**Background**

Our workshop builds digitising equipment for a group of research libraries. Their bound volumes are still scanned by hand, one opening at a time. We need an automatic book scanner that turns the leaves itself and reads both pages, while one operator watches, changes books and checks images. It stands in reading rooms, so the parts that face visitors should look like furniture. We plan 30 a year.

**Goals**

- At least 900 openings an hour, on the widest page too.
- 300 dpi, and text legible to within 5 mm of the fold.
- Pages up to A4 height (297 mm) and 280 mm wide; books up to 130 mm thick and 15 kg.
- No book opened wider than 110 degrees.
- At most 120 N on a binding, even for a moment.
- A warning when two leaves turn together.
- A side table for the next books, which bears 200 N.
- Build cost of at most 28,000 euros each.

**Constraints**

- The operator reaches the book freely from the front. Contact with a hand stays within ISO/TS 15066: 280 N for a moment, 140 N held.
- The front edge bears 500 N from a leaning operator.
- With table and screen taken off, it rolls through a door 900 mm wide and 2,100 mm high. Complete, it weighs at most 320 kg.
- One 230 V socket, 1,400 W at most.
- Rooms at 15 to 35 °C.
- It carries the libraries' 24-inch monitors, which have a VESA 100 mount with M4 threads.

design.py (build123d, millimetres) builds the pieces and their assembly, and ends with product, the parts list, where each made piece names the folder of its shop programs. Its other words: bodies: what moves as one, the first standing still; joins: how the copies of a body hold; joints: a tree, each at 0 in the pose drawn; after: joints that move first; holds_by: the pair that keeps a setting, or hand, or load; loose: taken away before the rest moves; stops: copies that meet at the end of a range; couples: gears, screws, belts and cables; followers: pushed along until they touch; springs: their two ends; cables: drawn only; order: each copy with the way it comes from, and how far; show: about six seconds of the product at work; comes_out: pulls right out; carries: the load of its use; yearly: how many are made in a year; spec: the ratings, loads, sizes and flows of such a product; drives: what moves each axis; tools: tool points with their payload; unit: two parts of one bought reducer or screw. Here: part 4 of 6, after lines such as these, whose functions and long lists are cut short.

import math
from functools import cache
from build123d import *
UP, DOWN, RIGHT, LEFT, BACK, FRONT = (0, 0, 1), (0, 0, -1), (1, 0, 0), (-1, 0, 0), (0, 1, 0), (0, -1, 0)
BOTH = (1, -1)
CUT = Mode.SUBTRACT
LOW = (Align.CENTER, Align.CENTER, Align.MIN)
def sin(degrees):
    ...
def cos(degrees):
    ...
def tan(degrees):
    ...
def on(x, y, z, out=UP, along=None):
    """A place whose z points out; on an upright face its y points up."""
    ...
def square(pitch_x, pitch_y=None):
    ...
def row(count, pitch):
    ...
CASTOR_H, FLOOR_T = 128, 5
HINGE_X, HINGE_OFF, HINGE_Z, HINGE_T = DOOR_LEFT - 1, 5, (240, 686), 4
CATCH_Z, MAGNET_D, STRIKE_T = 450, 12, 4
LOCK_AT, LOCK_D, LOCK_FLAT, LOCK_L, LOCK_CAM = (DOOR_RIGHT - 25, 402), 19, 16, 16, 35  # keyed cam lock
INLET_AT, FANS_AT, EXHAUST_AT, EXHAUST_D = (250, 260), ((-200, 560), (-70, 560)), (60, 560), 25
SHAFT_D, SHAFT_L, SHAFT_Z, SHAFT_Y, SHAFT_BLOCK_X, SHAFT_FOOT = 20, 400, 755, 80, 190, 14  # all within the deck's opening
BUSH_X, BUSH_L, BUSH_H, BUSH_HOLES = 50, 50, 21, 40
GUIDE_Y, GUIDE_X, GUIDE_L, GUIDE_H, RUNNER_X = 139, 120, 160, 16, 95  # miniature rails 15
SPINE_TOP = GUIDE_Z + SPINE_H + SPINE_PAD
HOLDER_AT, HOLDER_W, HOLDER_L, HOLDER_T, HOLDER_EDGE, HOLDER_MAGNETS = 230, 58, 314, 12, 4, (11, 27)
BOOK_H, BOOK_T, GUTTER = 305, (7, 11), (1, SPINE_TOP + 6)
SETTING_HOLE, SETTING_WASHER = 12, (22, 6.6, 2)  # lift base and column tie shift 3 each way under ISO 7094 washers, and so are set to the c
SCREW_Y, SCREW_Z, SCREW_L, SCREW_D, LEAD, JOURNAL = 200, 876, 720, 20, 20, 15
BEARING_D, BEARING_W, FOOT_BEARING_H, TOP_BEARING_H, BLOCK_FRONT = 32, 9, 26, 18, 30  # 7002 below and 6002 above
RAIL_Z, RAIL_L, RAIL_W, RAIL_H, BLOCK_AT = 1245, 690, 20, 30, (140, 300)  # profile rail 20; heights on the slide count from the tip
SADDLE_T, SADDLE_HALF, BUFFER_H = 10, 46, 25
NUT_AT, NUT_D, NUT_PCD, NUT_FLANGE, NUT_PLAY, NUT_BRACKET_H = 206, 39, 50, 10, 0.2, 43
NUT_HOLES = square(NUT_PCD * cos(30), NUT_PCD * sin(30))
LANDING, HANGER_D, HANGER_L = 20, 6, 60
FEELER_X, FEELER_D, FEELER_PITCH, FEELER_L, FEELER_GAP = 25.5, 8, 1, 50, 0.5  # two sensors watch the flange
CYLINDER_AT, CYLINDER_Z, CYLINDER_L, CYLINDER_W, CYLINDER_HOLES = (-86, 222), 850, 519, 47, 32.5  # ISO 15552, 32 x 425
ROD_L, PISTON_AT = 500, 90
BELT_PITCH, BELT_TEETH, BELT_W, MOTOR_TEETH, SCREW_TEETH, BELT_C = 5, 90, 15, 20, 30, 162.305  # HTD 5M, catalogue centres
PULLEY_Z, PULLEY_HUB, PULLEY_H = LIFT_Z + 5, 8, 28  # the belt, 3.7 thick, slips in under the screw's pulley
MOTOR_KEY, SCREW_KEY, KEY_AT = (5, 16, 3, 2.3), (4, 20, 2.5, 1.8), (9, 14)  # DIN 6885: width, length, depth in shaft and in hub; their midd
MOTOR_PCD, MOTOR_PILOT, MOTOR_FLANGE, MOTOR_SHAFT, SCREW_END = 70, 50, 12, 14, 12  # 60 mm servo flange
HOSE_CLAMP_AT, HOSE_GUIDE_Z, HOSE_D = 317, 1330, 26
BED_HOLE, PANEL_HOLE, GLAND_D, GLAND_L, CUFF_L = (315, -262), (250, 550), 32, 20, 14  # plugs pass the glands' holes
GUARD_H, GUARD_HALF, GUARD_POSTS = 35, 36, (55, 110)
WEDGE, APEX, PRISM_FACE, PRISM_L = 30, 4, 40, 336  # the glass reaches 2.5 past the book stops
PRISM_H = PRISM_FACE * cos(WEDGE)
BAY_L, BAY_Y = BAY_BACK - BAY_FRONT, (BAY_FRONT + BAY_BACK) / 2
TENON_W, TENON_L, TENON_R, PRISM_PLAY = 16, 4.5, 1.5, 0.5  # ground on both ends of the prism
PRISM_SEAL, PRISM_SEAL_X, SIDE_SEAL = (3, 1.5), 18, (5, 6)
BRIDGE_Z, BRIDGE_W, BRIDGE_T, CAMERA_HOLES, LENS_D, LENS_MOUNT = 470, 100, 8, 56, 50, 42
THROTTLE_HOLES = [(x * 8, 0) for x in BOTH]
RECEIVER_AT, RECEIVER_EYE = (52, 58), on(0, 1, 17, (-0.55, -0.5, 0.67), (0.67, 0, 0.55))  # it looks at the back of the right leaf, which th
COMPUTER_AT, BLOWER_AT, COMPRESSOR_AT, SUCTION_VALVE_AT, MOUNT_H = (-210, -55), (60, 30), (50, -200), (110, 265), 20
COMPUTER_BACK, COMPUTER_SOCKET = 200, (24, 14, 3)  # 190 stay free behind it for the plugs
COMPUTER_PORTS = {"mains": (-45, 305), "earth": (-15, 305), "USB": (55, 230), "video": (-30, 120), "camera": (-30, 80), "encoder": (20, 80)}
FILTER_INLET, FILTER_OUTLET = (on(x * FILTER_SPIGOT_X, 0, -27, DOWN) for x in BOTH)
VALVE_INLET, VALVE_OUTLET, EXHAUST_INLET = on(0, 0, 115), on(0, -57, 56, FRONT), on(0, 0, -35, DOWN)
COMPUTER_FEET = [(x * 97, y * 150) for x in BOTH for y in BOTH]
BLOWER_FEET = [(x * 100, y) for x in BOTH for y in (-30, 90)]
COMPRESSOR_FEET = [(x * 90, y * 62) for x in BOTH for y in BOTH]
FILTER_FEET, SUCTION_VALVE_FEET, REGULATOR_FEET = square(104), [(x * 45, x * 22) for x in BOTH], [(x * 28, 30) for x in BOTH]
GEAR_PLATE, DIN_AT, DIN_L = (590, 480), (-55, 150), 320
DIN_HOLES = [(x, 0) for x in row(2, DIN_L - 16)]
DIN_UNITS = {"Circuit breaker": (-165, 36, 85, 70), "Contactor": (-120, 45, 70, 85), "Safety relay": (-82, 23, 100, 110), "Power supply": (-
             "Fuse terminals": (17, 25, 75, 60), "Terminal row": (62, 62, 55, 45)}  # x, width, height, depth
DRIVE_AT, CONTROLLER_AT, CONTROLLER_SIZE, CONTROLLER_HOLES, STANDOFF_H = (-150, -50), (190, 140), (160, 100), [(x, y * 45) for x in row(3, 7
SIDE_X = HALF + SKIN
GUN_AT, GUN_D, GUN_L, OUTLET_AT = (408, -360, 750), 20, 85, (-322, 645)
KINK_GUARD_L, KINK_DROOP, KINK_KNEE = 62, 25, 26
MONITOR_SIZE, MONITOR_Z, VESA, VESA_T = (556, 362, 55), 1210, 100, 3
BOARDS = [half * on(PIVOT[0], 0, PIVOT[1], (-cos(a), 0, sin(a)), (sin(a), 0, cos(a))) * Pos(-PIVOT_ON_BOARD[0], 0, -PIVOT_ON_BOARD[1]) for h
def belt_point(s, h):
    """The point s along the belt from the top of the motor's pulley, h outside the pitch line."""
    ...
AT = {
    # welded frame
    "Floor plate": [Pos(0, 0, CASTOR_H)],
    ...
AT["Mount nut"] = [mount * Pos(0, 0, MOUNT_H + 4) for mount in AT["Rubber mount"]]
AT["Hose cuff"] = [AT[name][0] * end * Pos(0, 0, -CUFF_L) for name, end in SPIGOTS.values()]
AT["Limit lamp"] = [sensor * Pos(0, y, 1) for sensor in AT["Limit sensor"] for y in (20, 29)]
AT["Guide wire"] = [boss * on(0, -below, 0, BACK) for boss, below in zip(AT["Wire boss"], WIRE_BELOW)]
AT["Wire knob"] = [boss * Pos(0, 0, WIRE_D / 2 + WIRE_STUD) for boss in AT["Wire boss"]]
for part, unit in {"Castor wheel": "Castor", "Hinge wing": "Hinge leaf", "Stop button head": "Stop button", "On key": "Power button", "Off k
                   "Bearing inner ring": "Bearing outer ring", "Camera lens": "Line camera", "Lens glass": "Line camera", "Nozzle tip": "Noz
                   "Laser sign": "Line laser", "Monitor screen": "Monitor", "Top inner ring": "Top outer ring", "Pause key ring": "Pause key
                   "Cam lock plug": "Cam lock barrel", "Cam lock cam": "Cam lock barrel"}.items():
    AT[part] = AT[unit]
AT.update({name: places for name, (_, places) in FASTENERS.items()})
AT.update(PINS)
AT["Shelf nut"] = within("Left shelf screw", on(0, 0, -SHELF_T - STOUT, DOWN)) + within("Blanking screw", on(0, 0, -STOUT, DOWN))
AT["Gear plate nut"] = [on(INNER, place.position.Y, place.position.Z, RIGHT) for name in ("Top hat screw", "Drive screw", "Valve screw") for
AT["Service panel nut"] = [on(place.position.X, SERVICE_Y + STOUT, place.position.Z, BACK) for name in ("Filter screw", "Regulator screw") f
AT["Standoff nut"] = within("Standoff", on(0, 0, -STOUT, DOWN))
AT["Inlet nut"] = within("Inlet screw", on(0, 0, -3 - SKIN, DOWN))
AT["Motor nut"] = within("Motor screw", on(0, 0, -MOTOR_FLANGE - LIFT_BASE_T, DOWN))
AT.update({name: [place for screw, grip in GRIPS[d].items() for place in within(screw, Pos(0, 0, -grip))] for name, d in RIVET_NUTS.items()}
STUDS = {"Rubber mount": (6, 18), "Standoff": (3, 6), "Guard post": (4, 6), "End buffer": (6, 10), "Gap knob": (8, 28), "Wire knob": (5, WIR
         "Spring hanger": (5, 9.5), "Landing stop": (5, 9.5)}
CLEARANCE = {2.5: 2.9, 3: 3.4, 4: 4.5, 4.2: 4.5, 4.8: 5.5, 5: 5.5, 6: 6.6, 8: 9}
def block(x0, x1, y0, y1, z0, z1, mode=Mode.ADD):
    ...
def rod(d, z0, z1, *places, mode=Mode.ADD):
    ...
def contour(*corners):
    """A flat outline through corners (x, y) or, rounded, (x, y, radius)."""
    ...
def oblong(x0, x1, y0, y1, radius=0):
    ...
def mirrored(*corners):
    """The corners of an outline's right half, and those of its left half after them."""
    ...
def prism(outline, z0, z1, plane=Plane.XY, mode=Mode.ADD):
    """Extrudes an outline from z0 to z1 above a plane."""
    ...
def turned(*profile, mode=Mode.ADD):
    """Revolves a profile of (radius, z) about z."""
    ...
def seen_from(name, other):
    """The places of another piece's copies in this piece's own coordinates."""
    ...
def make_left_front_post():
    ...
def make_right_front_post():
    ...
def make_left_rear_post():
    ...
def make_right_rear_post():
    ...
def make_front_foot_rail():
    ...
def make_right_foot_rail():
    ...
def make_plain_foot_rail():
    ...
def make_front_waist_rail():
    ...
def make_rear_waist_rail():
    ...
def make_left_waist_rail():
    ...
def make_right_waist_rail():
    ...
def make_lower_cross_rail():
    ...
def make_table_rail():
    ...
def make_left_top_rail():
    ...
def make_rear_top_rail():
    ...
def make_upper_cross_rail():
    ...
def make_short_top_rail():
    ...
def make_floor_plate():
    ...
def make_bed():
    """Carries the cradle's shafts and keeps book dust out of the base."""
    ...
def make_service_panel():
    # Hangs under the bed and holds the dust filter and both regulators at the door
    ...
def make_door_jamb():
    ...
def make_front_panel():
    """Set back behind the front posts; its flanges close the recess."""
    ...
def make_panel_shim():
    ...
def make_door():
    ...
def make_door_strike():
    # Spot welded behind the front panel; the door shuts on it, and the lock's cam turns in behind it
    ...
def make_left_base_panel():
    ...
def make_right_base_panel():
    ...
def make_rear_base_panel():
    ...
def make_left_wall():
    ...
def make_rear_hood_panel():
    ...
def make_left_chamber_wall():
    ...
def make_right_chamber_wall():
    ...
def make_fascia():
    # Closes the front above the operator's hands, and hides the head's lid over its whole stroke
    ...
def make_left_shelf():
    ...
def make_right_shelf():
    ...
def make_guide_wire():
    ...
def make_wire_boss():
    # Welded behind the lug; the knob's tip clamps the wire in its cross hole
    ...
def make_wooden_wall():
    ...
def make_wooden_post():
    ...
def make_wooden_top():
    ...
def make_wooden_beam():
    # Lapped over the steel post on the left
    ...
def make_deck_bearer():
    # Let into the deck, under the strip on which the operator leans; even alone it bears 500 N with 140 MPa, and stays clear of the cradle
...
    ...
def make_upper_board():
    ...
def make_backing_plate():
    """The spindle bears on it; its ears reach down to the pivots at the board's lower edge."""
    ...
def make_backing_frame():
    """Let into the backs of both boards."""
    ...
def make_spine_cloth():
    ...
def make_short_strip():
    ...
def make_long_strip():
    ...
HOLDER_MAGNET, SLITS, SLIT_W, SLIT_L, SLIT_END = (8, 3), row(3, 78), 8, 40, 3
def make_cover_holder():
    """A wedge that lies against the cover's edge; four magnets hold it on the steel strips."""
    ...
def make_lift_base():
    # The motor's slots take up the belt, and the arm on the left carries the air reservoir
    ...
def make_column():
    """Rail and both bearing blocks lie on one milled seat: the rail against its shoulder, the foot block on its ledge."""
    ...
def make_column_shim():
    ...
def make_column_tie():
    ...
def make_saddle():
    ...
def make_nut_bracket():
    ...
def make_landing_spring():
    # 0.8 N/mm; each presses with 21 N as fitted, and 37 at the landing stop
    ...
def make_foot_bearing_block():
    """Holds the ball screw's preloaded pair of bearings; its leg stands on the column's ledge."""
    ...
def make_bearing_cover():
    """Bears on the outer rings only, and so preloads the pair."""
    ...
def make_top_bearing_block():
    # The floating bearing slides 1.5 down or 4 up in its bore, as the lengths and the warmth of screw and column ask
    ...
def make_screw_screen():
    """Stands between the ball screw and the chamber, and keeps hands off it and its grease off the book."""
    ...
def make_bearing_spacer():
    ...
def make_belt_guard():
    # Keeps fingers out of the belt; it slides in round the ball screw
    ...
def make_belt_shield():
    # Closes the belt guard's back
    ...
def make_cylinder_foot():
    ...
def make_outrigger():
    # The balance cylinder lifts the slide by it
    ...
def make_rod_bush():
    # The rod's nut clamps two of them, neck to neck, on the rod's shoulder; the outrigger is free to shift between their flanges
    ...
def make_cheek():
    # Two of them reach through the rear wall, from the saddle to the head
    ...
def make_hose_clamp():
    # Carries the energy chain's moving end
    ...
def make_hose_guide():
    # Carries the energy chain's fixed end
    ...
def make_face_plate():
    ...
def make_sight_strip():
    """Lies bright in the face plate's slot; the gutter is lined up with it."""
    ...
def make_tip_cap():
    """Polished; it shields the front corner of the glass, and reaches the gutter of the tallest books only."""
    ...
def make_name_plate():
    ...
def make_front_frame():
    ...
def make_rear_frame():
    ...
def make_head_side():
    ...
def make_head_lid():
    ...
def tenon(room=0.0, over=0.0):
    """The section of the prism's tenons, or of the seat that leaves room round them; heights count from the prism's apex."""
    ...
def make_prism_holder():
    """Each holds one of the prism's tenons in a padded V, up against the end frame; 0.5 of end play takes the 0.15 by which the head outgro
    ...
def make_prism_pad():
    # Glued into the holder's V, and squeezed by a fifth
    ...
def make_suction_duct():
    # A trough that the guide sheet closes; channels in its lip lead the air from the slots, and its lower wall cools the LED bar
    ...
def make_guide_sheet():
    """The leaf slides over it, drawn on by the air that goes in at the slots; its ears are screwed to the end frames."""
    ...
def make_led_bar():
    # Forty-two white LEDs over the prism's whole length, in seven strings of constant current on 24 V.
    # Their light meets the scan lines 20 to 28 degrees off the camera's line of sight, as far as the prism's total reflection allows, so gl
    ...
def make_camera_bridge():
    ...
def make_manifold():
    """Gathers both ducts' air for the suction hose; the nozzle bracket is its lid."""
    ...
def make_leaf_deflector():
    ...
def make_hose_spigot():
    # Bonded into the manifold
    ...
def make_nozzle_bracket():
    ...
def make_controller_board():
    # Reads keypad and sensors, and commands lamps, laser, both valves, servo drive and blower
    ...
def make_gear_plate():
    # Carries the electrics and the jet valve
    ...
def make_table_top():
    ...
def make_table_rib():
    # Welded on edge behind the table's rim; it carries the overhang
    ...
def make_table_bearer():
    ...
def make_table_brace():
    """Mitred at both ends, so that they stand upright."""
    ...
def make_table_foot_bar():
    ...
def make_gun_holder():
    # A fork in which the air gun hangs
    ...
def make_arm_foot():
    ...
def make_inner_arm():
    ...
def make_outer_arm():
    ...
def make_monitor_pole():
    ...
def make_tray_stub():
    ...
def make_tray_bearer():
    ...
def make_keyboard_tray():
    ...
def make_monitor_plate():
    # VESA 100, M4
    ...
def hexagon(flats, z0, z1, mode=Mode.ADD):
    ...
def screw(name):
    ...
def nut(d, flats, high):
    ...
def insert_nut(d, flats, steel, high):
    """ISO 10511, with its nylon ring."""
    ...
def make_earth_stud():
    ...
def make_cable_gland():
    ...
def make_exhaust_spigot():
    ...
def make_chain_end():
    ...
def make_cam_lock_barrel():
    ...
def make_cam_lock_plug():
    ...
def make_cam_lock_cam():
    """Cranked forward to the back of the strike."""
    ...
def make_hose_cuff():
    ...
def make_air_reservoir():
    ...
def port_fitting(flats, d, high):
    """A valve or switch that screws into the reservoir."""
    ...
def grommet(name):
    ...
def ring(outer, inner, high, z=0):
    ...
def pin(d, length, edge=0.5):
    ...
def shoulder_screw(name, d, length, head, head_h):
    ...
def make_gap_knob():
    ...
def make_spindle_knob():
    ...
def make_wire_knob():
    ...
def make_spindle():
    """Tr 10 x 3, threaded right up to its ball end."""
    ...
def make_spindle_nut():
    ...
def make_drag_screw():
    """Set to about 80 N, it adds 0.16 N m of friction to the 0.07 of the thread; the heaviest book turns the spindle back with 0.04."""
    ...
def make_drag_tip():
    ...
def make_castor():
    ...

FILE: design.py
def make_castor_wheel():
    with BuildPart() as part:
        rod(100, -16, 16, on(-38, 0, 50 - CASTOR_H, BACK))
        fillet(part.edges().filter_by(GeomType.CIRCLE), 5)
        rod(24, -20.3, 20.3, on(-38, 0, 50 - CASTOR_H, BACK))
        rod(10.1, -21, 21, on(-38, 0, 50 - CASTOR_H, BACK), mode=CUT)
    return part.part


def hinge_half(way, knuckles):
    axis = on(0, 0, HINGE_OFF, BACK)
    with BuildPart() as part:
        block(way * 5.2, way * 20, -20, 20, 0, HINGE_T)
        for y0, y1 in knuckles:
            rod(9.6, y0, y1, axis)
            block(way, way * 6, y0, y1, 0.5, HINGE_T)
        rod(4, 0, HINGE_T, *[(way * 13, y * 12) for y in BOTH], mode=CUT)
        rod(4.05 if way > 0 else 4, -20, 20, axis, mode=CUT if way > 0 else Mode.ADD)
    return part.part


def make_hinge_leaf():
    return hinge_half(-1, ((-20, -10), (10, 20)))


def make_hinge_wing():
    return hinge_half(1, ((-9.9, 9.9),))


def make_sound_foam():
    with BuildPart() as part:
        block(-130, 130, 0, 620, 0, 25)
        with Locations((0, 250, 25)), HexLocations(10, 11, 22):
            Box(9, 9, 8, rotation=(0, 0, 45), mode=CUT)
    return part.part


def make_stop_button():
    with BuildPart() as part:
        turned((0, -45), (10, -45), (10, -13), (11, -13), (11, 0), (15, 0), (15, 9), (12, 12), (0, 12))
    return part.part


def make_stop_button_head():
    with BuildPart() as part:
        turned((0, 12), (9, 12), (9, 18), (13, 20), (13, 30, 4), (0, 31))
    return part.part


def make_power_button():
    with BuildPart() as part:
        prism(oblong(-14.5, 14.5, -26, 26, 5), 0, 8)
        block(-12, 12, -4, 4, 8, 12)  # lamp
        turned((0, -45), (10, -45), (10, -13), (11, -13), (11, 0), (0, 0))
    return part.part


def power_key(way):
    with BuildPart() as part:
        prism(oblong(-12, 12, *sorted((way * 4.5, way * 23.5)), 3), 8, 12)
    return part.part


def make_mains_inlet():
    with BuildPart() as part:
        prism(oblong(-25, 25, -27, 27, 5), 0, 3)
        block(-13.5, 13.5, -23.5, 23.5, -50, 0)
        prism(contour(*mirrored((12, -20), (12, -8), (7, -3))), -12, 3, mode=CUT)
        block(-9, 9, 6, 18, 3, 6)  # switch
        rod(3.4, 0, 3, *[(x * 20, 0) for x in BOTH], mode=CUT)
    return part.part


def make_fan():
    with BuildPart() as part:
        prism(oblong(-60, 60, -60, 60, 6), 0, 25)
        rod(114, 0, 25, mode=CUT)
        rod(42, 3, 24)
        with PolarLocations(38, 7):
            Box(40, 3, 18, align=LOW)
        rod(4, 0, 25, *square(105), mode=CUT)
    return part.part


def panel_key(d, rim):
    with BuildPart() as part:
        turned((0, -24), (d / 2 - 1, -24), (d / 2 - 1, -13), (d / 2, -13), (d / 2, 0), (rim / 2, 0), (rim / 2 - 1, 2), (0.3 * rim, 2), (0.3 * rim - 0.4, 3), (0, 3))
    return part.part


def make_potentiometer():
    with BuildPart() as part:
        turned((0, -12), (9, -12), (9, 0), (POT_D / 2, 0), (POT_D / 2, 7), (POT_SHAFT / 2, 7), (POT_SHAFT / 2, -6), (0, -6))
    return part.part


def make_potentiometer_shaft():
    with BuildPart() as part:
        rod(POT_SHAFT - 0.04, -6, 17)
        block(-3, 3, -3, -2.5, 9, 17, CUT)  # flat for the set screw
    return part.part


def make_ball_bush():
    with BuildPart() as part:
        prism(contour(*mirrored((27, 0), (27, 35), (14, 35), (11, 41))), -BUSH_L / 2, BUSH_L / 2, Plane.YZ)
        rod(SHAFT_D + 0.04, -BUSH_L / 2, BUSH_L / 2, on(0, 0, BUSH_H, RIGHT), mode=CUT)
        rod(6, 0, 12, *square(BUSH_HOLES), mode=CUT)
    return part.part


def rail_section(width, high, waist, play=0.0):
    w, n = width / 2 + play, waist / 2 + play
    return contour(*mirrored((w, -play), (w, 0.45 * high), (n, 0.58 * high), (n, 0.68 * high), (w, 0.8 * high), (w, high + play)))


MINI_RAIL, LIFT_RAIL = (15, 10, 12.6), (RAIL_W, 17.5, 14.6)


def profile_rail(section, length, spots, hole, head, sink):
    with BuildPart() as part:
        prism(rail_section(*section), -length / 2, length / 2, Plane.YZ)
        with Locations(*[(x, 0, section[1]) for x in spots]):
            CounterBoreHole(hole / 2, head / 2, sink)
    return part.part


def runner(section, length, steel, width, low, high, holes_at, thread, deep):
    with BuildPart() as part:
        block(-steel / 2, steel / 2, -width / 2, width / 2, low, high)
        block(-length / 2, length / 2, 0.5 - width / 2, width / 2 - 0.5, low, high - 0.8)  # end caps and wipers
        prism(rail_section(*section, 0.05), -length, length, Plane.YZ, CUT)
        rod(thread, high - deep, high, *square(*holes_at), mode=CUT)
    return part.part


def parallel_key(width, length):
    """DIN 6885 A."""
    with BuildPart() as part:
        with BuildSketch():
            SlotOverall(length, width)
        extrude(amount=width)
    return part.part


def keyway(shaft, key, size):
    with Locations(*seen_from(shaft, key)):
        add(parallel_key(*size[:2]), mode=CUT)


def make_ball_screw():
    r, j, end = SCREW_D / 2, JOURNAL / 2, PULLEY_Z - SCREW_Z
    groove = SCREW_L + BEARING_W
    with BuildPart() as part:
        turned((0, end), (SCREW_END / 2, end), (SCREW_END / 2, -41), (j, -41), (j, 0), (r, 0), (r, SCREW_L), (j, SCREW_L), (j, groove), (j - 0.35, groove), (j - 0.35, groove + 1.1), (j, groove + 1.1), (j, groove + 4), (0, groove + 4))
        block(SCREW_END / 2 - 0.5, r, -r, r, end, end + PULLEY_H, CUT)  # flat for the set screw
        keyway("Ball screw", "Screw key", SCREW_KEY)
    return part.part


def make_ball_nut():
    with BuildPart() as part:
        rod(62, -NUT_FLANGE, 0)
        block(-31, 31, -20.5, 20.5, -NUT_FLANGE, 0, Mode.INTERSECT)
        rod(NUT_D, 0, 42)
        rod(SCREW_D + 0.1, -NUT_FLANGE, 42, mode=CUT)
        rod(CLEARANCE[HANGER_D], -NUT_FLANGE, 0, *NUT_HOLES, mode=CUT)
    return part.part


def make_circlip():
    with BuildPart() as part:
        add(ring(19.5, JOURNAL - 0.7, 1))
        block(0, 12, -1.5, 1.5, 0, 1, CUT)
    return part.part


def rubber_buffer(d, high, below, above=0):
    with BuildPart() as part:
        rod(d, 0, high)
        rod(6, -below, high + above)
    return part.part


def make_servo_motor():
    with BuildPart() as part:
        prism(oblong(-30, 30, -30, 30, 5), -MOTOR_FLANGE, 0)
        prism(contour(*mirrored((20, -30), (30, -20), (30, 20), (20, 30))), -122, -MOTOR_FLANGE)  # stator and brake
        rod(56, -152, -122)  # encoder
        rod(12, -152, -MOTOR_FLANGE, *square(MOTOR_PCD * cos(45)), mode=CUT)  # room for the screws
        block(-12, 12, -44, -29, -104, -80)
        block(-9, 9, -42, -26, -148, -128)
        rod(MOTOR_PILOT, 0, 3)
        rod(MOTOR_SHAFT + 0.06, -40, 3, mode=CUT)
        rod(5.5, -MOTOR_FLANGE, 0, *square(MOTOR_PCD * cos(45)), mode=CUT)
    return part.part


def make_servo_rotor():
    with BuildPart() as part:
        rod(MOTOR_SHAFT, -40, 30)
        block(MOTOR_SHAFT / 2 - 0.5, MOTOR_SHAFT, -5, 5, 6, 30, CUT)
        keyway("Servo rotor", "Motor key", MOTOR_KEY)
    return part.part


def timing_pulley(teeth, hub, shaft, key):
    r = teeth * BELT_PITCH / (2 * math.pi) - 0.57
    groove = contour((0.6, 1.95), (-2.2, 1.55, 1.4), (-2.2, -1.55, 1.4), (0.6, -1.95))
    with BuildPart() as part:
        with BuildSketch(Plane.XY.offset(PULLEY_HUB)):
            Circle(r)
            with PolarLocations(r, teeth):
                add(groove, mode=CUT)
        extrude(amount=PULLEY_H - PULLEY_HUB)
        rod(hub, 0, PULLEY_HUB)
        for z in (PULLEY_HUB, PULLEY_H - 1.5):
            rod(2 * r + 4.4, z, z + 1.5)
        rod(shaft + 0.02, 0, PULLEY_H, mode=CUT)
        block(-key[0] / 2, key[0] / 2, 0, shaft / 2 + key[3], 0, PULLEY_H, CUT)
        rod(4, 0, hub, on(0, 0, PULLEY_HUB / 2, RIGHT), mode=CUT)
    return part.part


def make_timing_belt():
    tooth = [(-1.8, -0.57), (-1.35, -1.6), (-0.6, -2.45), (0.6, -2.45), (1.35, -1.6), (1.8, -0.57)]
    with BuildPart() as part:
        with BuildSketch(Plane.XY.offset(-BELT_W / 2)):
            add(contour(*[belt_point(k * BELT_PITCH / 2, 1.2) for k in range(2 * BELT_TEETH)]))
            add(contour(*[belt_point((k + 0.5) * BELT_PITCH + s, h) for k in range(BELT_TEETH) for s, h in tooth]), mode=CUT)
        extrude(amount=BELT_W)
    return part.part


def make_balance_cylinder():
    w = CYLINDER_W / 2
    with BuildPart() as part:
        prism(oblong(-22, 22, -22, 22, 6), 0, CYLINDER_L)
        with PolarLocations(22, 4):  # sensor slots
            Box(10, 6, CYLINDER_L, align=LOW, mode=CUT)
        for z in (0, CYLINDER_L - 28):
            prism(oblong(-w, w, -w, w, 4), z, z + 28)
        rod(30, -4, CYLINDER_L + 18)
        rod(13, w, w + 14, on(0, 0, 14, BACK))  # push-in fitting
        rod(12.06, 26, CYLINDER_L + 18, mode=CUT)
        rod(6, 0, 16, *square(CYLINDER_HOLES), mode=CUT)
    return part.part


def make_piston_rod():
    with BuildPart() as part:
        turned((0, -ROD_L), (6, -ROD_L), (6, 0), (5, 0), (5, 22), (0, 22))
    return part.part


def slab(x0, x1, y0, y1, z0, z1):
    with BuildPart() as part:
        block(x0, x1, y0, y1, z0, z1)
    return part.part


def seal(wide, high):
    """A foam strip that keeps dust and room light out of the head"""
    return slab(-wide / 2, wide / 2, 0.2 - BAY_L / 2, BAY_L / 2 - 0.2, 0, high)


def make_prism():
    with BuildPart() as part:
        prism(contour(*mirrored((0.3 * tan(WEDGE), 0.3), (PRISM_FACE * sin(WEDGE), PRISM_H))), -PRISM_L / 2, PRISM_L / 2, Plane.XZ)
        prism(tenon(), -PRISM_L / 2 - TENON_L, PRISM_L / 2 + TENON_L, Plane.XZ)
    return part.part


def make_line_camera():
    with BuildPart() as part:
        prism(oblong(-35, 35, -35, 35, 4), 0, 55)
        with Locations((0, 0, 55)), GridLocations(8, 1, 7, 1):  # cooling fins
            Box(3, 60, 8, align=LOW)
        rod(14, 35, 50, on(0, 0, 30, BACK))
        rod(4, 0, 8, *square(CAMERA_HOLES), mode=CUT)
        rod(LENS_MOUNT, 0, 8, mode=CUT)  # lens mount M42 x 1
    return part.part


def make_camera_lens():
    r, mount = LENS_D / 2, LENS_MOUNT / 2
    with BuildPart() as part:
        turned((18, 6), (mount, 6), (mount, 0), (r - 2, 0), (r - 2, -16), (r, -16), (r, -44), (r - 2, -44), (r - 2, -52), (r, -52), (r, -80), (r - 3, -80), (18, -74), (18, -72), (20, -72), (20, -66), (18, -66))
    return part.part


def make_lens_glass():
    with BuildPart() as part:
        with BuildSketch(Plane.XZ):
            with BuildLine():
                Polyline((0, -76), (0, -66), (20, -66), (20, -72), (18, -72))
                RadiusArc((18, -72), (0, -76), 42.5)
            make_face()
        revolve(axis=Axis.Z)
    return part.part


def make_nozzle_socket():
    with BuildPart() as part:
        turned((1.5, -16), (3, -16), (3, -STUDS["Nozzle socket"][1]), (4, -STUDS["Nozzle socket"][1]), (4, 0), (12, 0), (12, 7), (10, 10), (7.5, 10), (7.5, 4), (1.5, 4))
    return part.part


def make_nozzle_tip():
    with BuildPart() as part:
        turned((0, 4), (7.5, 4), (7.5, 20, 7.4), (0, 20))
        with Locations(on(0, 0, 14, (-1, -1, 0.75), (1, -1, 0))):
            Cone(4.5, 2.5, 27, align=LOW)
            Cylinder(0.8, 28, align=LOW, mode=CUT)
    return part.part


def make_jet_throttle():
    with BuildPart() as part:
        block(-15, 15, -10, 10, 0, 20)
        chamfer(part.edges().filter_by(Axis.X), 1)
        rod(3, 0, 6.8, *THROTTLE_HOLES, mode=CUT)
        rod(6, 3, 15, on(0, 0, 10, RIGHT), mode=CUT)
    return part.part


def make_throttle_screw():
    with BuildPart() as part:
        rod(13, 15, 35, on(0, 0, 10, RIGHT))
        chamfer(part.edges().filter_by(GeomType.CIRCLE), 0.8)
        rod(6, 5, 15, on(0, 0, 10, RIGHT))
    return part.part


def make_receiver_lens():
    with BuildPart() as part:
        rod(9, 0, 9, RECEIVER_EYE)
        chamfer(part.edges().filter_by(GeomType.CIRCLE).sort_by(Axis.Z)[-1], 0.5)
    return part.part


def make_sheet_sensor():
    with BuildPart() as part:
        prism(oblong(-5, 5, -9, 12, 3), 0, 12)
        rod(3, 0, 8, *[(0, y * 4) for y in BOTH], mode=CUT)
    return part.part


def make_sheet_sensor_lamp():
    with BuildPart() as part:
        rod(4, 12, 13.5, (0, -2))
    return part.part


def make_sheet_receiver():
    with BuildPart() as part:
        prism(oblong(-7.5, 7.5, -10, 10, 1), 0, 20)
        rod(9, 0, 20, RECEIVER_EYE, mode=CUT)
        rod(3, 0, 8, *[(0, y * 4) for y in BOTH], mode=CUT)
    return part.part


def make_line_laser():
    with BuildPart() as part:
        block(-14, 10, -7, 7, 0, 16)
        rod(11, 10, 24, on(0, 0, 8, RIGHT))
        block(22, 32, -8, 10, 1, 15)
        rod(3, 0, 8, *[(x * 4, 0) for x in BOTH], mode=CUT)
    return part.part


def make_laser_sign():
    with BuildPart() as part:
        prism(contour((-16, -7, 1), (6, -7, 1), (-5, 11, 1)), 16, 16.6)
    return part.part


def make_computer():
    with BuildPart() as part:
        block(-87, 87, -200, COMPUTER_BACK, 0, 340)
        fillet(part.edges().filter_by(Axis.Y).group_by(Axis.Z)[-1], 5)
        block(-105, 105, -170, 170, 0, 2)
        with Locations(on(0, -200, 130, FRONT)), GridLocations(1, 16, 1, 11):
            Box(130, 7, 6, mode=CUT)
        block(-72, 72, -200, -198, 250, 310, CUT)
        with Locations(*[on(x, COMPUTER_BACK, z, BACK) for x, z in COMPUTER_PORTS.values()]):
            Box(*COMPUTER_SOCKET, align=LOW)
        rod(90, -2, 0, on(-20, COMPUTER_BACK, 215, BACK), mode=CUT)  # fan outlet
        rod(5.5, 0, 2, *COMPUTER_FEET, mode=CUT)
    return part.part


def make_blower():
    axis = on(0, 0, 145, BACK)
    with BuildPart() as part:
        rod(240, -130, -55, axis)  # side channel
        fillet(part.edges().filter_by(GeomType.CIRCLE), 25)
        rod(118, -60, 80, axis)
        rod(126, 80, 120, axis)
        block(-35, 35, -30, 50, 195, 235)
        block(-115, 115, -50, 110, 0, 4)
        for x in BOTH:  # silencers
            rod(66, -70, 105, on(x * 50, 0, 36, BACK))
            rod(HOSE_D - 4, 105, 120, on(x * 50, 0, 36, BACK))
        rod(6.6, 0, 4, *BLOWER_FEET, mode=CUT)
    return part.part


def make_compressor():
    with BuildPart() as part:
        rod(96, -105, 105, on(0, 0, 54, RIGHT))  # receiver
        fillet(part.edges().filter_by(GeomType.CIRCLE), 30)
        block(-105, 105, -75, 75, 0, 4)
        block(-60, 60, -25, 25, 4, 120)
        rod(92, -95, 95, on(0, 0, 158, RIGHT))
        for x in BOTH:
            block(x * 45, x * 95, -28, 28, 180, 245)
        rod(12, 245, 260, *[(70, y) for y in row(3, 18)])
        rod(6.6, 0, 4, *COMPRESSOR_FEET, mode=CUT)
    return part.part


def make_dust_filter():
    """Its lid faces the door."""
    with BuildPart() as part:
        turned((0, 0), (60, 0), (60, 190), (64, 190), (64, 215, 8), (0, 215))
        prism(oblong(-62, 62, -62, 62, 6), 0, 3)
        rod(HOSE_D - 4, FILTER_INLET.position.Z, 0, FILTER_INLET, FILTER_OUTLET)
        rod(CLEARANCE[4], 0, 3, *FILTER_FEET, mode=CUT)
    return part.part


def make_suction_valve():
    with BuildPart() as part:
        block(-52, 52, -30, 30, 0, 3)
        block(-32, 32, -32, 32, 0, 90)
        block(-20, 20, 32, 62, 30, 75)  # coil
        rod(30, 32, 60, on(0, 0, 56, LEFT))  # silencer of the vent
        rod(HOSE_D - 4, -25, 0, VALVE_INLET, VALVE_OUTLET)
        rod(CLEARANCE[5], 0, 3, *SUCTION_VALVE_FEET, mode=CUT)
    return part.part


def top_hat(play=0.0):
    """EN 60715, 35 x 7.5."""
    return contour(*mirrored((13.5 + play, -play), (13.5 + play, 6.5 - play), (17.5 + play, 6.5 - play), (17.5 + play, 7.5)))


def make_top_hat_rail():
    with BuildPart() as part:
        prism(top_hat(), -DIN_L / 2, DIN_L / 2, Plane.YZ)
        block(-DIN_L, DIN_L, -12.5, 12.5, 1, 8, CUT)
        rod(4.5, 0, 1, *DIN_HOLES, mode=CUT)
    return part.part


def rail_unit(name):
    _, width, high, deep = DIN_UNITS[name]
    with BuildPart() as part:
        prism(contour(*mirrored((high / 2, 3), (high / 2, 0.72 * deep), (0.3 * high, 0.72 * deep), (0.3 * high, deep))), -width / 2, width / 2, Plane.YZ)
        prism(top_hat(0.02), -width, width, Plane.YZ, CUT)
        rod(5, 0.72 * deep - 4, deep, *[(x, y * 0.4 * high) for x in row(width // 9, 8) for y in BOTH], mode=CUT)  # terminals
    return part.part


def make_servo_drive():
    with BuildPart() as part:
        block(-22, 22, -75, 75, 0, 125)
        block(-22, 22, -90, 90, 0, 3)
        for y in (-50, -10, 45):  # plugs
            block(-8, 8, y - 16, y + 16, 125, 135)
        with Locations((22, 0, 60)), GridLocations(1, 12, 1, 11):
            Box(8, 5, 90, mode=CUT)
        rod(4.5, 0, 3, *[(0, y * 84) for y in BOTH], mode=CUT)
    return part.part


def make_earth_lug():
    with BuildPart() as part:
        rod(10, 0, 1)
        block(-2, 2, -10, 0, 0, 1)
        rod(5, -18, -9, on(0, 0, 2.5, BACK))
        rod(5.3, 0, 1, mode=CUT)
    return part.part


def standoff(name, flats, high, deep):
    d, stud = STUDS[name]
    with BuildPart() as part:
        hexagon(flats, 0, high)
        rod(d, -stud, 0)
        rod(d, high - deep, high, mode=CUT)
    return part.part


def make_head_distributor():
    with BuildPart() as part:
        prism(oblong(-24, 24, -18, 18, 3), 0, 16)
        rod(3.4, 0, 16, *[(0, y * 12) for y in BOTH], mode=CUT)
    return part.part


def make_jet_valve():
    with BuildPart() as part:
        block(-14, 14, -28, 28, 0, 18)
        block(-11, 11, 28, 62, 0, 30)  # coil
        rod(11, -26, 26, on(0, -14, 9, RIGHT))
        rod(4.5, 0, 18, *[(x * 9, 0) for x in BOTH], mode=CUT)
    return part.part


def make_regulator():
    with BuildPart() as part:
        block(-35, 35, -20, 40, 0, 3)
        block(-20, 20, -20, 20, 3, 43)
        rod(34, -70, 20, on(0, 0, 23, BACK))  # filter bowl
        rod(30, 20, 58, on(0, 0, 23, BACK))  # setting knob
        rod(38, 43, 58)  # gauge
        rod(11, -32, 32, on(0, 12, 23, RIGHT))
        rod(10, 0, 16, *[on(x * 26, 12, 23, FRONT) for x in BOTH])  # push-in elbows
        rod(4.5, 0, 3, *REGULATOR_FEET, mode=CUT)
    return part.part


def make_air_gun():
    r = GUN_D / 2
    with BuildPart() as part:
        turned((2.5, -GUN_L), (7, -GUN_L), (r, 12 - GUN_L), (r, 0), (13.5, 0), (13.5, 14, 4), (8, 48), (8, 62), (4, 82), (1, 82), (1, 12 - GUN_L), (2.5, 12 - GUN_L))
        prism(contour((-6, 10), (-24, 6, 3), (-27, 50, 2), (-21, 50), (-18, 22), (-6, 26)), -4, 4, Plane.YZ)  # trigger
    return part.part


def make_coiled_hose():
    """Hangs in a loop from the gun to the outlet."""
    r, pitch, turns, top, drop, bend = 10, 9, 61, 92, 180, 50
    points = [(0, 0, -KINK_GUARD_L), (1, -1, -78)]
    for k in range(6 * turns + 1):
        s, a = k * pitch / 6, k * 60
        turn = min(max((s - drop) / bend, 0), math.pi)
        x, z = bend * (1 - math.cos(turn)), -top - min(s, drop) - bend * math.sin(turn) + max(s - drop - math.pi * bend, 0)
        points.append((x + r * cos(a) * math.cos(turn), r * sin(a), z + r * cos(a) * math.sin(turn)))
    outlet = Vector(SIDE_X - GUN_AT[0], OUTLET_AT[0] - GUN_AT[1], OUTLET_AT[1] - GUN_AT[2] + GUN_L)
    knee, droop = outlet + (KINK_KNEE, 0, 0), Vector(cos(KINK_DROOP), 0, -sin(KINK_DROOP))
    tip = knee + droop * (KINK_GUARD_L + 3)
    coil = Edge.make_spline([Vector(p) for p in (*points, (2 * bend - 6, 16, -58), tip + droop * 12 - (0, 4, 0), tip)], [Vector(DOWN), -droop], scale=False)
    with BuildLine() as tail:
        FilletPolyline(tip, knee, outlet + (12, 0, 0), radius=12)
    with BuildPart() as part:
        with BuildSketch(Plane.XY.offset(10)):
            Circle(2.5)
        sweep(path=Wire([Edge.make_line((0, 0, 10), points[0]), *[coil.trim(k / 120, (k + 1) / 120) for k in range(120)], *tail.edges()]))
    return part.part


def make_kink_guard():
    with BuildPart() as part:
        turned((2.5, 0), (3.6, 0), (3.6, KINK_GUARD_L), (2.5, KINK_GUARD_L))
        for z in range(2, KINK_GUARD_L, 3):
            turned((2.9, z), (4, z), (4, z + 1), (2.9, z + 1), mode=CUT)
    return part.part


def make_air_outlet():
    with BuildPart() as part:
        hexagon(17, 0, 7)
        turned((2, -20), (3.5, -20), (3.5, -11), (6, -11), (6, 22), (2.5, 22), (2.5, 11), (2, 11))
        rod(5, 0, 22, mode=CUT)
    return part.part


def make_monitor():
    w, h, t = MONITOR_SIZE
    with BuildPart() as part:
        prism(oblong(-w / 2, w / 2, -h / 2, h / 2, 4), t - 26, t)
        prism(oblong(-190, 190, -125, 125, 30), 0, t - 26)
        block(18 - w / 2, w / 2 - 18, 20 - h / 2, h / 2 - 18, t - 4, t, CUT)
        rod(6, t, t + 0.8, *[(w / 2 - 130 - 16 * k, 10 - h / 2) for k in range(6)])
        rod(4, 0, 10, *square(VESA), mode=CUT)
    return part.part


def make_monitor_screen():
    w, h, t = MONITOR_SIZE
    return slab(18 - w / 2, w / 2 - 18, 20 - h / 2, h / 2 - 18, t - 4, t - 2)


def make_keyboard():
    with BuildPart() as part:
        prism(oblong(-220, 220, -70, 70, 8), 0, 14)
        with BuildSketch(Plane.XY.offset(14)):
            for x, columns, rows, y in ((-70, 15, 6, -4), (108, 3, 3, 24), (108, 3, 1, -52), (176, 4, 5, -14)):
                with Locations((x, y)), GridLocations(19, 19, columns, rows):
                    Rectangle(16, 16)
        extrude(amount=6)
    return part.part


def make_mouse():
    with BuildPart() as part:
        for z, wide, long, y in ((0, 32, 60, 0), (12, 34, 62, 0), (28, 27, 46, -7), (38, 10, 18, -14)):
            with BuildSketch(Plane.XY.offset(z)), Locations((0, y)):
                Ellipse(wide, long)
        loft()
    return part.part


def make_book():
    """Open near its middle; it lies on the spine pad and on both boards."""
    sides = []
    for board, t in zip(BOARDS, BOOK_T):
        spots = [(board * Pos(s, 0, n)).position for s, n in ((2, 0), (HOLDER_AT - 0.3, 0), (HOLDER_AT - 0.3, 2), (HOLDER_AT - 6, t), (70, t + 1), (34, t + 1))]
        sides.append([(spot.X, spot.Z) for spot in spots])
    with BuildPart() as part:
        prism(contour((7, SPINE_TOP), *sides[0], GUTTER, *sides[1][::-1], (-7, SPINE_TOP)), -BOOK_H / 2, BOOK_H / 2, Plane.XZ)
    return part.part


def copies(name, piece):
    return [place * piece for place in AT[name]]


def screws(name):
    return copies(name, screw(name))


if __name__ == "__main__":
    assembly = Compound(children=[
        AT["Floor plate"][0] * make_floor_plate(),  # Floor plate-1
        AT["Left front post"][0] * make_left_front_post(),  # Left front post-1
        AT["Right front post"][0] * make_right_front_post(),  # Right front post-1
        AT["Left rear post"][0] * make_left_rear_post(),  # Left rear post-1
        AT["Right rear post"][0] * make_right_rear_post(),  # Right rear post-1
        AT["Front foot rail"][0] * make_front_foot_rail(),  # Front foot rail-1
        AT["Right foot rail"][0] * make_right_foot_rail(),  # Right foot rail-1
        *copies("Plain foot rail", make_plain_foot_rail()),  # Plain foot rail
        AT["Front waist rail"][0] * make_front_waist_rail(),  # Front waist rail-1
        AT["Rear waist rail"][0] * make_rear_waist_rail(),  # Rear waist rail-1
        AT["Left waist rail"][0] * make_left_waist_rail(),  # Left waist rail-1
        AT["Right waist rail"][0] * make_right_waist_rail(),  # Right waist rail-1
        AT["Lower cross rail"][0] * make_lower_cross_rail(),  # Lower cross rail-1
        AT["Table rail"][0] * make_table_rail(),  # Table rail-1
        AT["Left top rail"][0] * make_left_top_rail(),  # Left top rail-1
        AT["Rear top rail"][0] * make_rear_top_rail(),  # Rear top rail-1
        AT["Upper cross rail"][0] * make_upper_cross_rail(),  # Upper cross rail-1
        AT["Short top rail"][0] * make_short_top_rail(),  # Short top rail-1
        AT["Bed"][0] * make_bed(),  # Bed-1
        AT["Door jamb"][0] * make_door_jamb(),  # Door jamb-1
        AT["Service panel"][0] * make_service_panel(),  # Service panel-1
        *copies("Castor", make_castor()),  # Castor
        AT["Front panel"][0] * make_front_panel(),  # Front panel-1
        *copies("Panel shim", make_panel_shim()),  # Panel shim
        AT["Door"][0] * make_door(),  # Door-1
        *copies("Hinge leaf", make_hinge_leaf()),  # Hinge leaf
        AT["Door strike"][0] * make_door_strike(),  # Door strike-1
        AT["Door magnet"][0] * pin(MAGNET_D, STRIKE_T, 0.2),  # Door magnet-1
        AT["Cam lock barrel"][0] * make_cam_lock_barrel(),  # Cam lock barrel-1
        AT["Cam lock plug"][0] * make_cam_lock_plug(),  # Cam lock plug-1
        AT["Cam lock cam"][0] * make_cam_lock_cam(),  # Cam lock cam-1
        AT["Cam lock nut"][0] * nut(LOCK_D, 22, 3),  # Cam lock nut-1
        AT["Left base panel"][0] * make_left_base_panel(),  # Left base panel-1
        AT["Right base panel"][0] * make_right_base_panel(),  # Right base panel-1
        AT["Rear base panel"][0] * make_rear_base_panel(),  # Rear base panel-1
        AT["Left wall"][0] * make_left_wall(),  # Left wall-1
        AT["Rear hood panel"][0] * make_rear_hood_panel(),  # Rear hood panel-1
        AT["Sound foam"][0] * make_sound_foam(),  # Sound foam-1
        AT["Left chamber wall"][0] * make_left_chamber_wall(),  # Left chamber wall-1
        AT["Right chamber wall"][0] * make_right_chamber_wall(),  # Right chamber wall-1
        AT["Fascia"][0] * make_fascia(),  # Fascia-1
        AT["Stop button"][0] * make_stop_button(),  # Stop button-1
        AT["Power button"][0] * make_power_button(),  # Power button-1
        *copies("Button nut", ring(29, 22, 6)),  # Button nut
        AT["Mains inlet"][0] * make_mains_inlet(),  # Mains inlet-1
        *copies("Fan", make_fan()),  # Fan
        AT["Exhaust spigot"][0] * make_exhaust_spigot(),  # Exhaust spigot-1
        AT["Exhaust nut"][0] * nut(EXHAUST_D, 32, 6),  # Exhaust nut-1
        AT["Wooden wall"][0] * make_wooden_wall(),  # Wooden wall-1
        AT["Wooden post"][0] * make_wooden_post(),  # Wooden post-1
        AT["Wooden top"][0] * make_wooden_top(),  # Wooden top-1
        AT["Wooden beam"][0] * make_wooden_beam(),  # Wooden beam-1
        AT["Deck"][0] * make_deck(),  # Deck-1
        AT["Apron"][0] * make_apron(),  # Apron-1
        *copies("Batten", make_batten()),  # Batten

        *copies("Deck post", make_deck_post()),  # Deck post
        AT["Deck bearer"][0] * make_deck_bearer(),  # Deck bearer-1
        *copies("Bearer leg", make_bearer_leg()),  # Bearer leg
        AT["Keypad plate"][0] * make_keypad_plate(),  # Keypad plate-1
        AT["Start bezel"][0] * make_start_bezel(),  # Start bezel-1
        *copies("Step bezel", make_step_bezel()),  # Step bezel
        AT["Pause bezel"][0] * make_pause_bezel(),  # Pause bezel-1
        *copies("Lit key", panel_key(KEY_D, 16)),  # Lit key
        *copies("Lit key nut", nut(KEY_D, 14, 3)),  # Lit key nut
        AT["Pause key"][0] * panel_key(PAUSE_D, 27),  # Pause key-1
        AT["Pause key nut"][0] * nut(PAUSE_D, 25, 3),  # Pause key nut-1
        AT["Potentiometer"][0] * make_potentiometer(),  # Potentiometer-1
        AT["Potentiometer nut"][0] * nut(POT_D, 13, 2),  # Potentiometer nut-1
        AT["Dial"][0] * make_dial(),  # Dial-1
        AT["Right shelf"][0] * make_right_shelf(),  # Right shelf-1
        AT["Left shelf"][0] * make_left_shelf(),  # Left shelf-1
        *copies("Wire boss", make_wire_boss()),  # Wire boss
        *copies("Shaft block", make_shaft_block()),  # Shaft block
        *copies("Shaft shim", make_shaft_shim()),  # Shaft shim
        *copies("Cradle shaft", pin(SHAFT_D - 0.01, SHAFT_L, 1)),  # Cradle shaft
        *copies("Stop sleeve", make_stop_sleeve()),  # Stop sleeve
        *copies("Ball bush", make_ball_bush()),  # Ball bush
        AT["Carriage plate"][0] * make_carriage_plate(),  # Carriage plate-1
        *copies("Gap rail", profile_rail(MINI_RAIL, GUIDE_L, row(4, 40), 3.5, 6, 4.5)),  # Gap rail
        *copies("Gap runner", runner(MINI_RAIL, 42, 27, 32, 4, GUIDE_H, (20, 25), 3, 4)),  # Gap runner
        AT["Anvil"][0] * make_anvil(),  # Anvil-1
        AT["Clamp bar"][0] * make_clamp_bar(),  # Clamp bar-1
        *copies("Gap knob", make_gap_knob()),  # Gap knob
        *copies("Keeper screw", shoulder_screw("Keeper screw", 8, 16, 13, 5.5)),  # Keeper screw
        AT["Spine bar"][0] * make_spine_bar(),  # Spine bar-1
        AT["Spine pad"][0] * make_spine_pad(),  # Spine pad-1
        *copies("Book stop", make_book_stop()),  # Book stop
        AT["Right half plate"][0] * make_right_half_plate(),  # Right half plate-1
        AT["Left half plate"][0] * make_left_half_plate(),  # Left half plate-1
        AT["Tongue"][0] * make_tongue(),  # Tongue-1
        *copies("Warning tape", slab(-7, 7, -160, 160, 0, 0.3)),  # Warning tape
        *copies("Pivot block", make_pivot_block()),  # Pivot block
        *copies("Pivot bush", make_pivot_bush()),  # Pivot bush
        *copies("Strut", make_strut()),  # Strut
        *copies("Spindle nut", make_spindle_nut()),  # Spindle nut
        *copies("Spindle", make_spindle()),  # Spindle
        *copies("Spindle knob", make_spindle_knob()),  # Spindle knob
        *copies("Drag screw", make_drag_screw()),  # Drag screw
        *copies("Lower board", make_lower_board()),  # Lower board
        *copies("Upper board", make_upper_board()),  # Upper board
        *copies("Backing plate", make_backing_plate()),  # Backing plate
        *copies("Backing frame", make_backing_frame()),  # Backing frame
        *copies("Spine cloth", make_spine_cloth()),  # Spine cloth
        *copies("Short strip", make_short_strip()),  # Short strip
        *copies("Long strip", make_long_strip()),  # Long strip
        *copies("Cover holder", make_cover_holder()),  # Cover holder
        *copies("Holder magnet", pin(*HOLDER_MAGNET, 0.2)),  # Holder magnet
        AT["Book"][0] * make_book(),  # Book-1
        AT["Lift base"][0] * make_lift_base(),  # Lift base-1
        *copies("Base washer", ring(*SETTING_WASHER)),  # Base washer
        *copies("Tie washer", ring(*SETTING_WASHER)),  # Tie washer
        AT["Column"][0] * make_column(),  # Column-1
        AT["Column shim"][0] * make_column_shim(),  # Column shim-1
        AT["Column tie"][0] * make_column_tie(),  # Column tie-1
        AT["Lift rail"][0] * profile_rail(LIFT_RAIL, RAIL_L, row(12, 60), 6, 9.5, 8.5),  # Lift rail-1
        *copies("Lift runner", runner(LIFT_RAIL, 77.5, 50.5, 44, 4.6, RAIL_H, (36, 32), 5, 7.5)),  # Lift runner
        AT["Saddle"][0] * make_saddle(),  # Saddle-1
        AT["Nut bracket"][0] * make_nut_bracket(),  # Nut bracket-1
        AT["Ball nut"][0] * make_ball_nut(),  # Ball nut-1
        *copies("Spring hanger", shoulder_screw("Spring hanger", HANGER_D, HANGER_L, 10, 4.5)),  # Spring hanger
        *copies("Landing spring", make_landing_spring()),  # Landing spring
        *copies("Landing stop", shoulder_screw("Landing stop", HANGER_D, NUT_FLANGE + LANDING, 10, 4.5)),  # Landing stop
        AT["Touch sensor"][0] * pin(FEELER_D, FEELER_L),  # Touch sensor-1
        AT["Overrun switch"][0] * pin(FEELER_D, FEELER_L),  # Overrun switch-1
        *copies("Sensor nut", nut(FEELER_D, 13, 4)),  # Sensor nut
        AT["Ball screw"][0] * make_ball_screw(),  # Ball screw-1
        AT["Foot bearing block"][0] * make_foot_bearing_block(),  # Foot bearing block-1
        AT["Bearing cover"][0] * make_bearing_cover(),  # Bearing cover-1
        AT["Top bearing block"][0] * make_top_bearing_block(),  # Top bearing block-1
        *copies("Bearing outer ring", ring(BEARING_D, 20.5, BEARING_W)),  # Bearing outer ring
        AT["Top outer ring"][0] * ring(BEARING_D, 20.5, BEARING_W),  # Top outer ring-1
        AT["Screw screen"][0] * make_screw_screen(),  # Screw screen-1
        AT["Bearing spacer"][0] * make_bearing_spacer(),  # Bearing spacer-1
        AT["Lock nut"][0] * nut(JOURNAL, 22, 6),  # Lock nut-1
        AT["Circlip"][0] * make_circlip(),  # Circlip-1
        *copies("End buffer", rubber_buffer(20, BUFFER_H, STUDS["End buffer"][1])),  # End buffer
        AT["Servo motor"][0] * make_servo_motor(),  # Servo motor-1
        AT["Servo rotor"][0] * make_servo_rotor(),  # Servo rotor-1
        AT["Motor pulley"][0] * timing_pulley(MOTOR_TEETH, 26, MOTOR_SHAFT, MOTOR_KEY),  # Motor pulley-1
        AT["Screw pulley"][0] * timing_pulley(SCREW_TEETH, 28, SCREW_END, SCREW_KEY),  # Screw pulley-1
        AT["Motor key"][0] * parallel_key(*MOTOR_KEY[:2]),  # Motor key-1
        AT["Screw key"][0] * parallel_key(*SCREW_KEY[:2]),  # Screw key-1
        AT["Timing belt"][0] * make_timing_belt(),  # Timing belt-1
        AT["Cylinder foot"][0] * make_cylinder_foot(),  # Cylinder foot-1
        AT["Balance cylinder"][0] * make_balance_cylinder(),  # Balance cylinder-1
        AT["Piston rod"][0] * make_piston_rod(),  # Piston rod-1
        *copies("Rod bush", make_rod_bush()),  # Rod bush
        AT["Rod nut"][0] * nut(10, 16, 5),  # Rod nut-1
        *copies("Limit sensor", slab(-3, 3, -8, 32, -5, 1)),  # Limit sensor
        *copies("Limit lamp", pin(4, 0.8, 0.2)),  # Limit lamp
        AT["Outrigger"][0] * make_outrigger(),  # Outrigger-1
        *copies("Cheek", make_cheek()),  # Cheek
        AT["Hose clamp"][0] * make_hose_clamp(),  # Hose clamp-1
        AT["Hose guide"][0] * make_hose_guide(),  # Hose guide-1
        *copies("Chain end", make_chain_end()),  # Chain end
        AT["Bed grommet"][0] * grommet("Bed grommet"),  # Bed grommet-1
        *copies("Cable gland", make_cable_gland()),  # Cable gland
        *copies("Gland nut", nut(GLAND_D, 41, 7)),  # Gland nut
        *copies("Guard post", standoff("Guard post", 7, GUARD_H, 10)),  # Guard post
        AT["Belt guard"][0] * make_belt_guard(),  # Belt guard-1
        AT["Belt shield"][0] * make_belt_shield(),  # Belt shield-1
        AT["Head distributor"][0] * make_head_distributor(),  # Head distributor-1
        AT["Face plate"][0] * make_face_plate(),  # Face plate-1
        AT["Sight strip"][0] * make_sight_strip(),  # Sight strip-1
        AT["Tip cap"][0] * make_tip_cap(),  # Tip cap-1
        AT["Name plate"][0] * make_name_plate(),  # Name plate-1
        AT["Front frame"][0] * make_front_frame(),  # Front frame-1
        AT["Rear frame"][0] * make_rear_frame(),  # Rear frame-1
        *copies("Head side", make_head_side()),  # Head side
        AT["Head lid"][0] * make_head_lid(),  # Head lid-1
        *copies("Prism holder", make_prism_holder()),  # Prism holder
        AT["Prism"][0] * make_prism(),  # Prism-1
        *copies("Prism pad", make_prism_pad()),  # Prism pad
        *copies("Prism seal", seal(*PRISM_SEAL)),  # Prism seal
        *copies("Side seal", seal(*SIDE_SEAL)),  # Side seal
        *copies("Suction duct", make_suction_duct()),  # Suction duct
        *copies("Guide sheet", make_guide_sheet()),  # Guide sheet
        *copies("LED bar", make_led_bar()),  # LED bar
        AT["Camera bridge"][0] * make_camera_bridge(),  # Camera bridge-1
        AT["Line camera"][0] * make_line_camera(),  # Line camera-1
        AT["Manifold"][0] * make_manifold(),  # Manifold-1
        AT["Leaf deflector"][0] * make_leaf_deflector(),  # Leaf deflector-1
        AT["Hose spigot"][0] * make_hose_spigot(),  # Hose spigot-1
        AT["Nozzle bracket"][0] * make_nozzle_bracket(),  # Nozzle bracket-1
        *copies("Nozzle socket", make_nozzle_socket()),  # Nozzle socket
        *copies("Nozzle nut", nut(8, 13, 4)),  # Nozzle nut
        AT["Jet throttle"][0] * make_jet_throttle(),  # Jet throttle-1
        AT["Sheet sensor"][0] * make_sheet_sensor(),  # Sheet sensor-1
        AT["Sheet sensor lamp"][0] * make_sheet_sensor_lamp(),  # Sheet sensor lamp-1
        AT["Sheet receiver"][0] * make_sheet_receiver(),  # Sheet receiver-1
        AT["Receiver lens"][0] * make_receiver_lens(),  # Receiver lens-1
        AT["Line laser"][0] * make_line_laser(),  # Line laser-1
        AT["Computer"][0] * make_computer(),  # Computer-1
        AT["Blower"][0] * make_blower(),  # Blower-1
        AT["Compressor"][0] * make_compressor(),  # Compressor-1
        AT["Dust filter"][0] * make_dust_filter(),  # Dust filter-1
        AT["Suction valve"][0] * make_suction_valve(),  # Suction valve-1
        *copies("Rubber mount", rubber_buffer(20, MOUNT_H, STUDS["Rubber mount"][1], STUDS["Rubber mount"][1])),  # Rubber mount
        AT["Gear plate"][0] * make_gear_plate(),  # Gear plate-1
        AT["Top hat rail"][0] * make_top_hat_rail(),  # Top hat rail-1
        AT["Circuit breaker"][0] * rail_unit("Circuit breaker"),  # Circuit breaker-1
        AT["Contactor"][0] * rail_unit("Contactor"),  # Contactor-1
        AT["Safety relay"][0] * rail_unit("Safety relay"),  # Safety relay-1
        AT["Power supply"][0] * rail_unit("Power supply"),  # Power supply-1
        AT["Fuse terminals"][0] * rail_unit("Fuse terminals"),  # Fuse terminals-1
        AT["Terminal row"][0] * rail_unit("Terminal row"),  # Terminal row-1
        AT["Servo drive"][0] * make_servo_drive(),  # Servo drive-1
        AT["Controller board"][0] * make_controller_board(),  # Controller board-1
        *copies("Standoff", standoff("Standoff", 5.5, STANDOFF_H, 6)),  # Standoff
        *copies("Earth stud", make_earth_stud()),  # Earth stud
        *copies("Earth lug", make_earth_lug()),  # Earth lug
        *copies("Earth lock washer", ring(10, 5.3, 1)),  # Earth lock washer
        *copies("Earth nut", nut(5, 8, 4.7)),  # Earth nut
        AT["Jet valve"][0] * make_jet_valve(),  # Jet valve-1
        *copies("Regulator", make_regulator()),  # Regulator
        AT["Air reservoir"][0] * make_air_reservoir(),  # Air reservoir-1
        AT["Check valve"][0] * port_fitting(14, 12, 30),  # Check valve-1
        AT["Pressure switch"][0] * port_fitting(22, 22, 50),  # Pressure switch-1
        AT["Table top"][0] * make_table_top(),  # Table top-1
        AT["Table bearer"][0] * make_table_bearer(),  # Table bearer-1
        *copies("Table rib", make_table_rib()),  # Table rib
        *copies("Table brace", make_table_brace()),  # Table brace
        AT["Table foot bar"][0] * make_table_foot_bar(),  # Table foot bar-1
        AT["Gun holder"][0] * make_gun_holder(),  # Gun holder-1
        AT["Air gun"][0] * make_air_gun(),  # Air gun-1
        AT["Coiled hose"][0] * make_coiled_hose(),  # Coiled hose-1
        *copies("Kink guard", make_kink_guard()),  # Kink guard
        AT["Air outlet"][0] * make_air_outlet(),  # Air outlet-1
        AT["Outlet nut"][0] * nut(12, 17, 4),  # Outlet nut-1
        AT["Arm foot"][0] * make_arm_foot(),  # Arm foot-1
        AT["Inner arm"][0] * make_inner_arm(),  # Inner arm-1
        AT["Outer arm"][0] * make_outer_arm(),  # Outer arm-1
        AT["Monitor pole"][0] * make_monitor_pole(),  # Monitor pole-1
        AT["Tray stub"][0] * make_tray_stub(),  # Tray stub-1
        AT["Tray bearer"][0] * make_tray_bearer(),  # Tray bearer-1
        AT["Keyboard tray"][0] * make_keyboard_tray(),  # Keyboard tray-1
        AT["Monitor plate"][0] * make_monitor_plate(),  # Monitor plate-1
        AT["Monitor"][0] * make_monitor(),  # Monitor-1
        AT["Keyboard"][0] * make_keyboard(),  # Keyboard-1
        AT["Mouse"][0] * make_mouse(),  # Mouse-1
        *copies("Mount nut", insert_nut(6, 10, 5.2, 7)),  # Mount nut
        *copies("Hose cuff", make_hose_cuff()),  # Hose cuff
        *copies("Guide wire", make_guide_wire()),  # Guide wire
        *copies("Wire knob", make_wire_knob()),  # Wire knob
        *copies("Castor wheel", make_castor_wheel()),  # Castor wheel
        *copies("Hinge wing", make_hinge_wing()),  # Hinge wing
        AT["Stop button head"][0] * make_stop_button_head(),  # Stop button head-1
        AT["On key"][0] * power_key(1),  # On key-1
        AT["Off key"][0] * power_key(-1),  # Off key-1
        *copies("Lit key ring", ring(13.6, 9.6, 0.7, 2)),  # Lit key ring
        AT["Pause key ring"][0] * ring(23, 16.2, 0.7, 2),  # Pause key ring-1
        AT["Potentiometer shaft"][0] * make_potentiometer_shaft(),  # Potentiometer shaft-1
        *copies("Drag tip", make_drag_tip()),  # Drag tip
        *copies("Bearing inner ring", ring(20.4, JOURNAL, BEARING_W)),  # Bearing inner ring
        AT["Top inner ring"][0] * ring(20.4, JOURNAL, BEARING_W),  # Top inner ring-1
        AT["Camera lens"][0] * make_camera_lens(),  # Camera lens-1
        AT["Lens glass"][0] * make_lens_glass(),  # Lens glass-1
        *copies("Nozzle tip", make_nozzle_tip()),  # Nozzle tip
        AT["Throttle screw"][0] * make_throttle_screw(),  # Throttle screw-1
        AT["Laser sign"][0] * make_laser_sign(),  # Laser sign-1
        AT["Monitor screen"][0] * make_monitor_screen(),  # Monitor screen-1
        *screws("Castor screw"),  # Castor screw
        *screws("Front panel screw"),  # Front panel screw
        *screws("Panel top screw"),  # Panel top screw
        *screws("Hinge screw"),  # Hinge screw
        *screws("Left base screw"),  # Left base screw
        *screws("Right base screw"),  # Right base screw
        *screws("Rear base screw"),  # Rear base screw
        *screws("Left wall screw"),  # Left wall screw
        *screws("Rear hood screw"),  # Rear hood screw
        *screws("Chamber wall screw"),  # Chamber wall screw
        *screws("Fascia screw"),  # Fascia screw
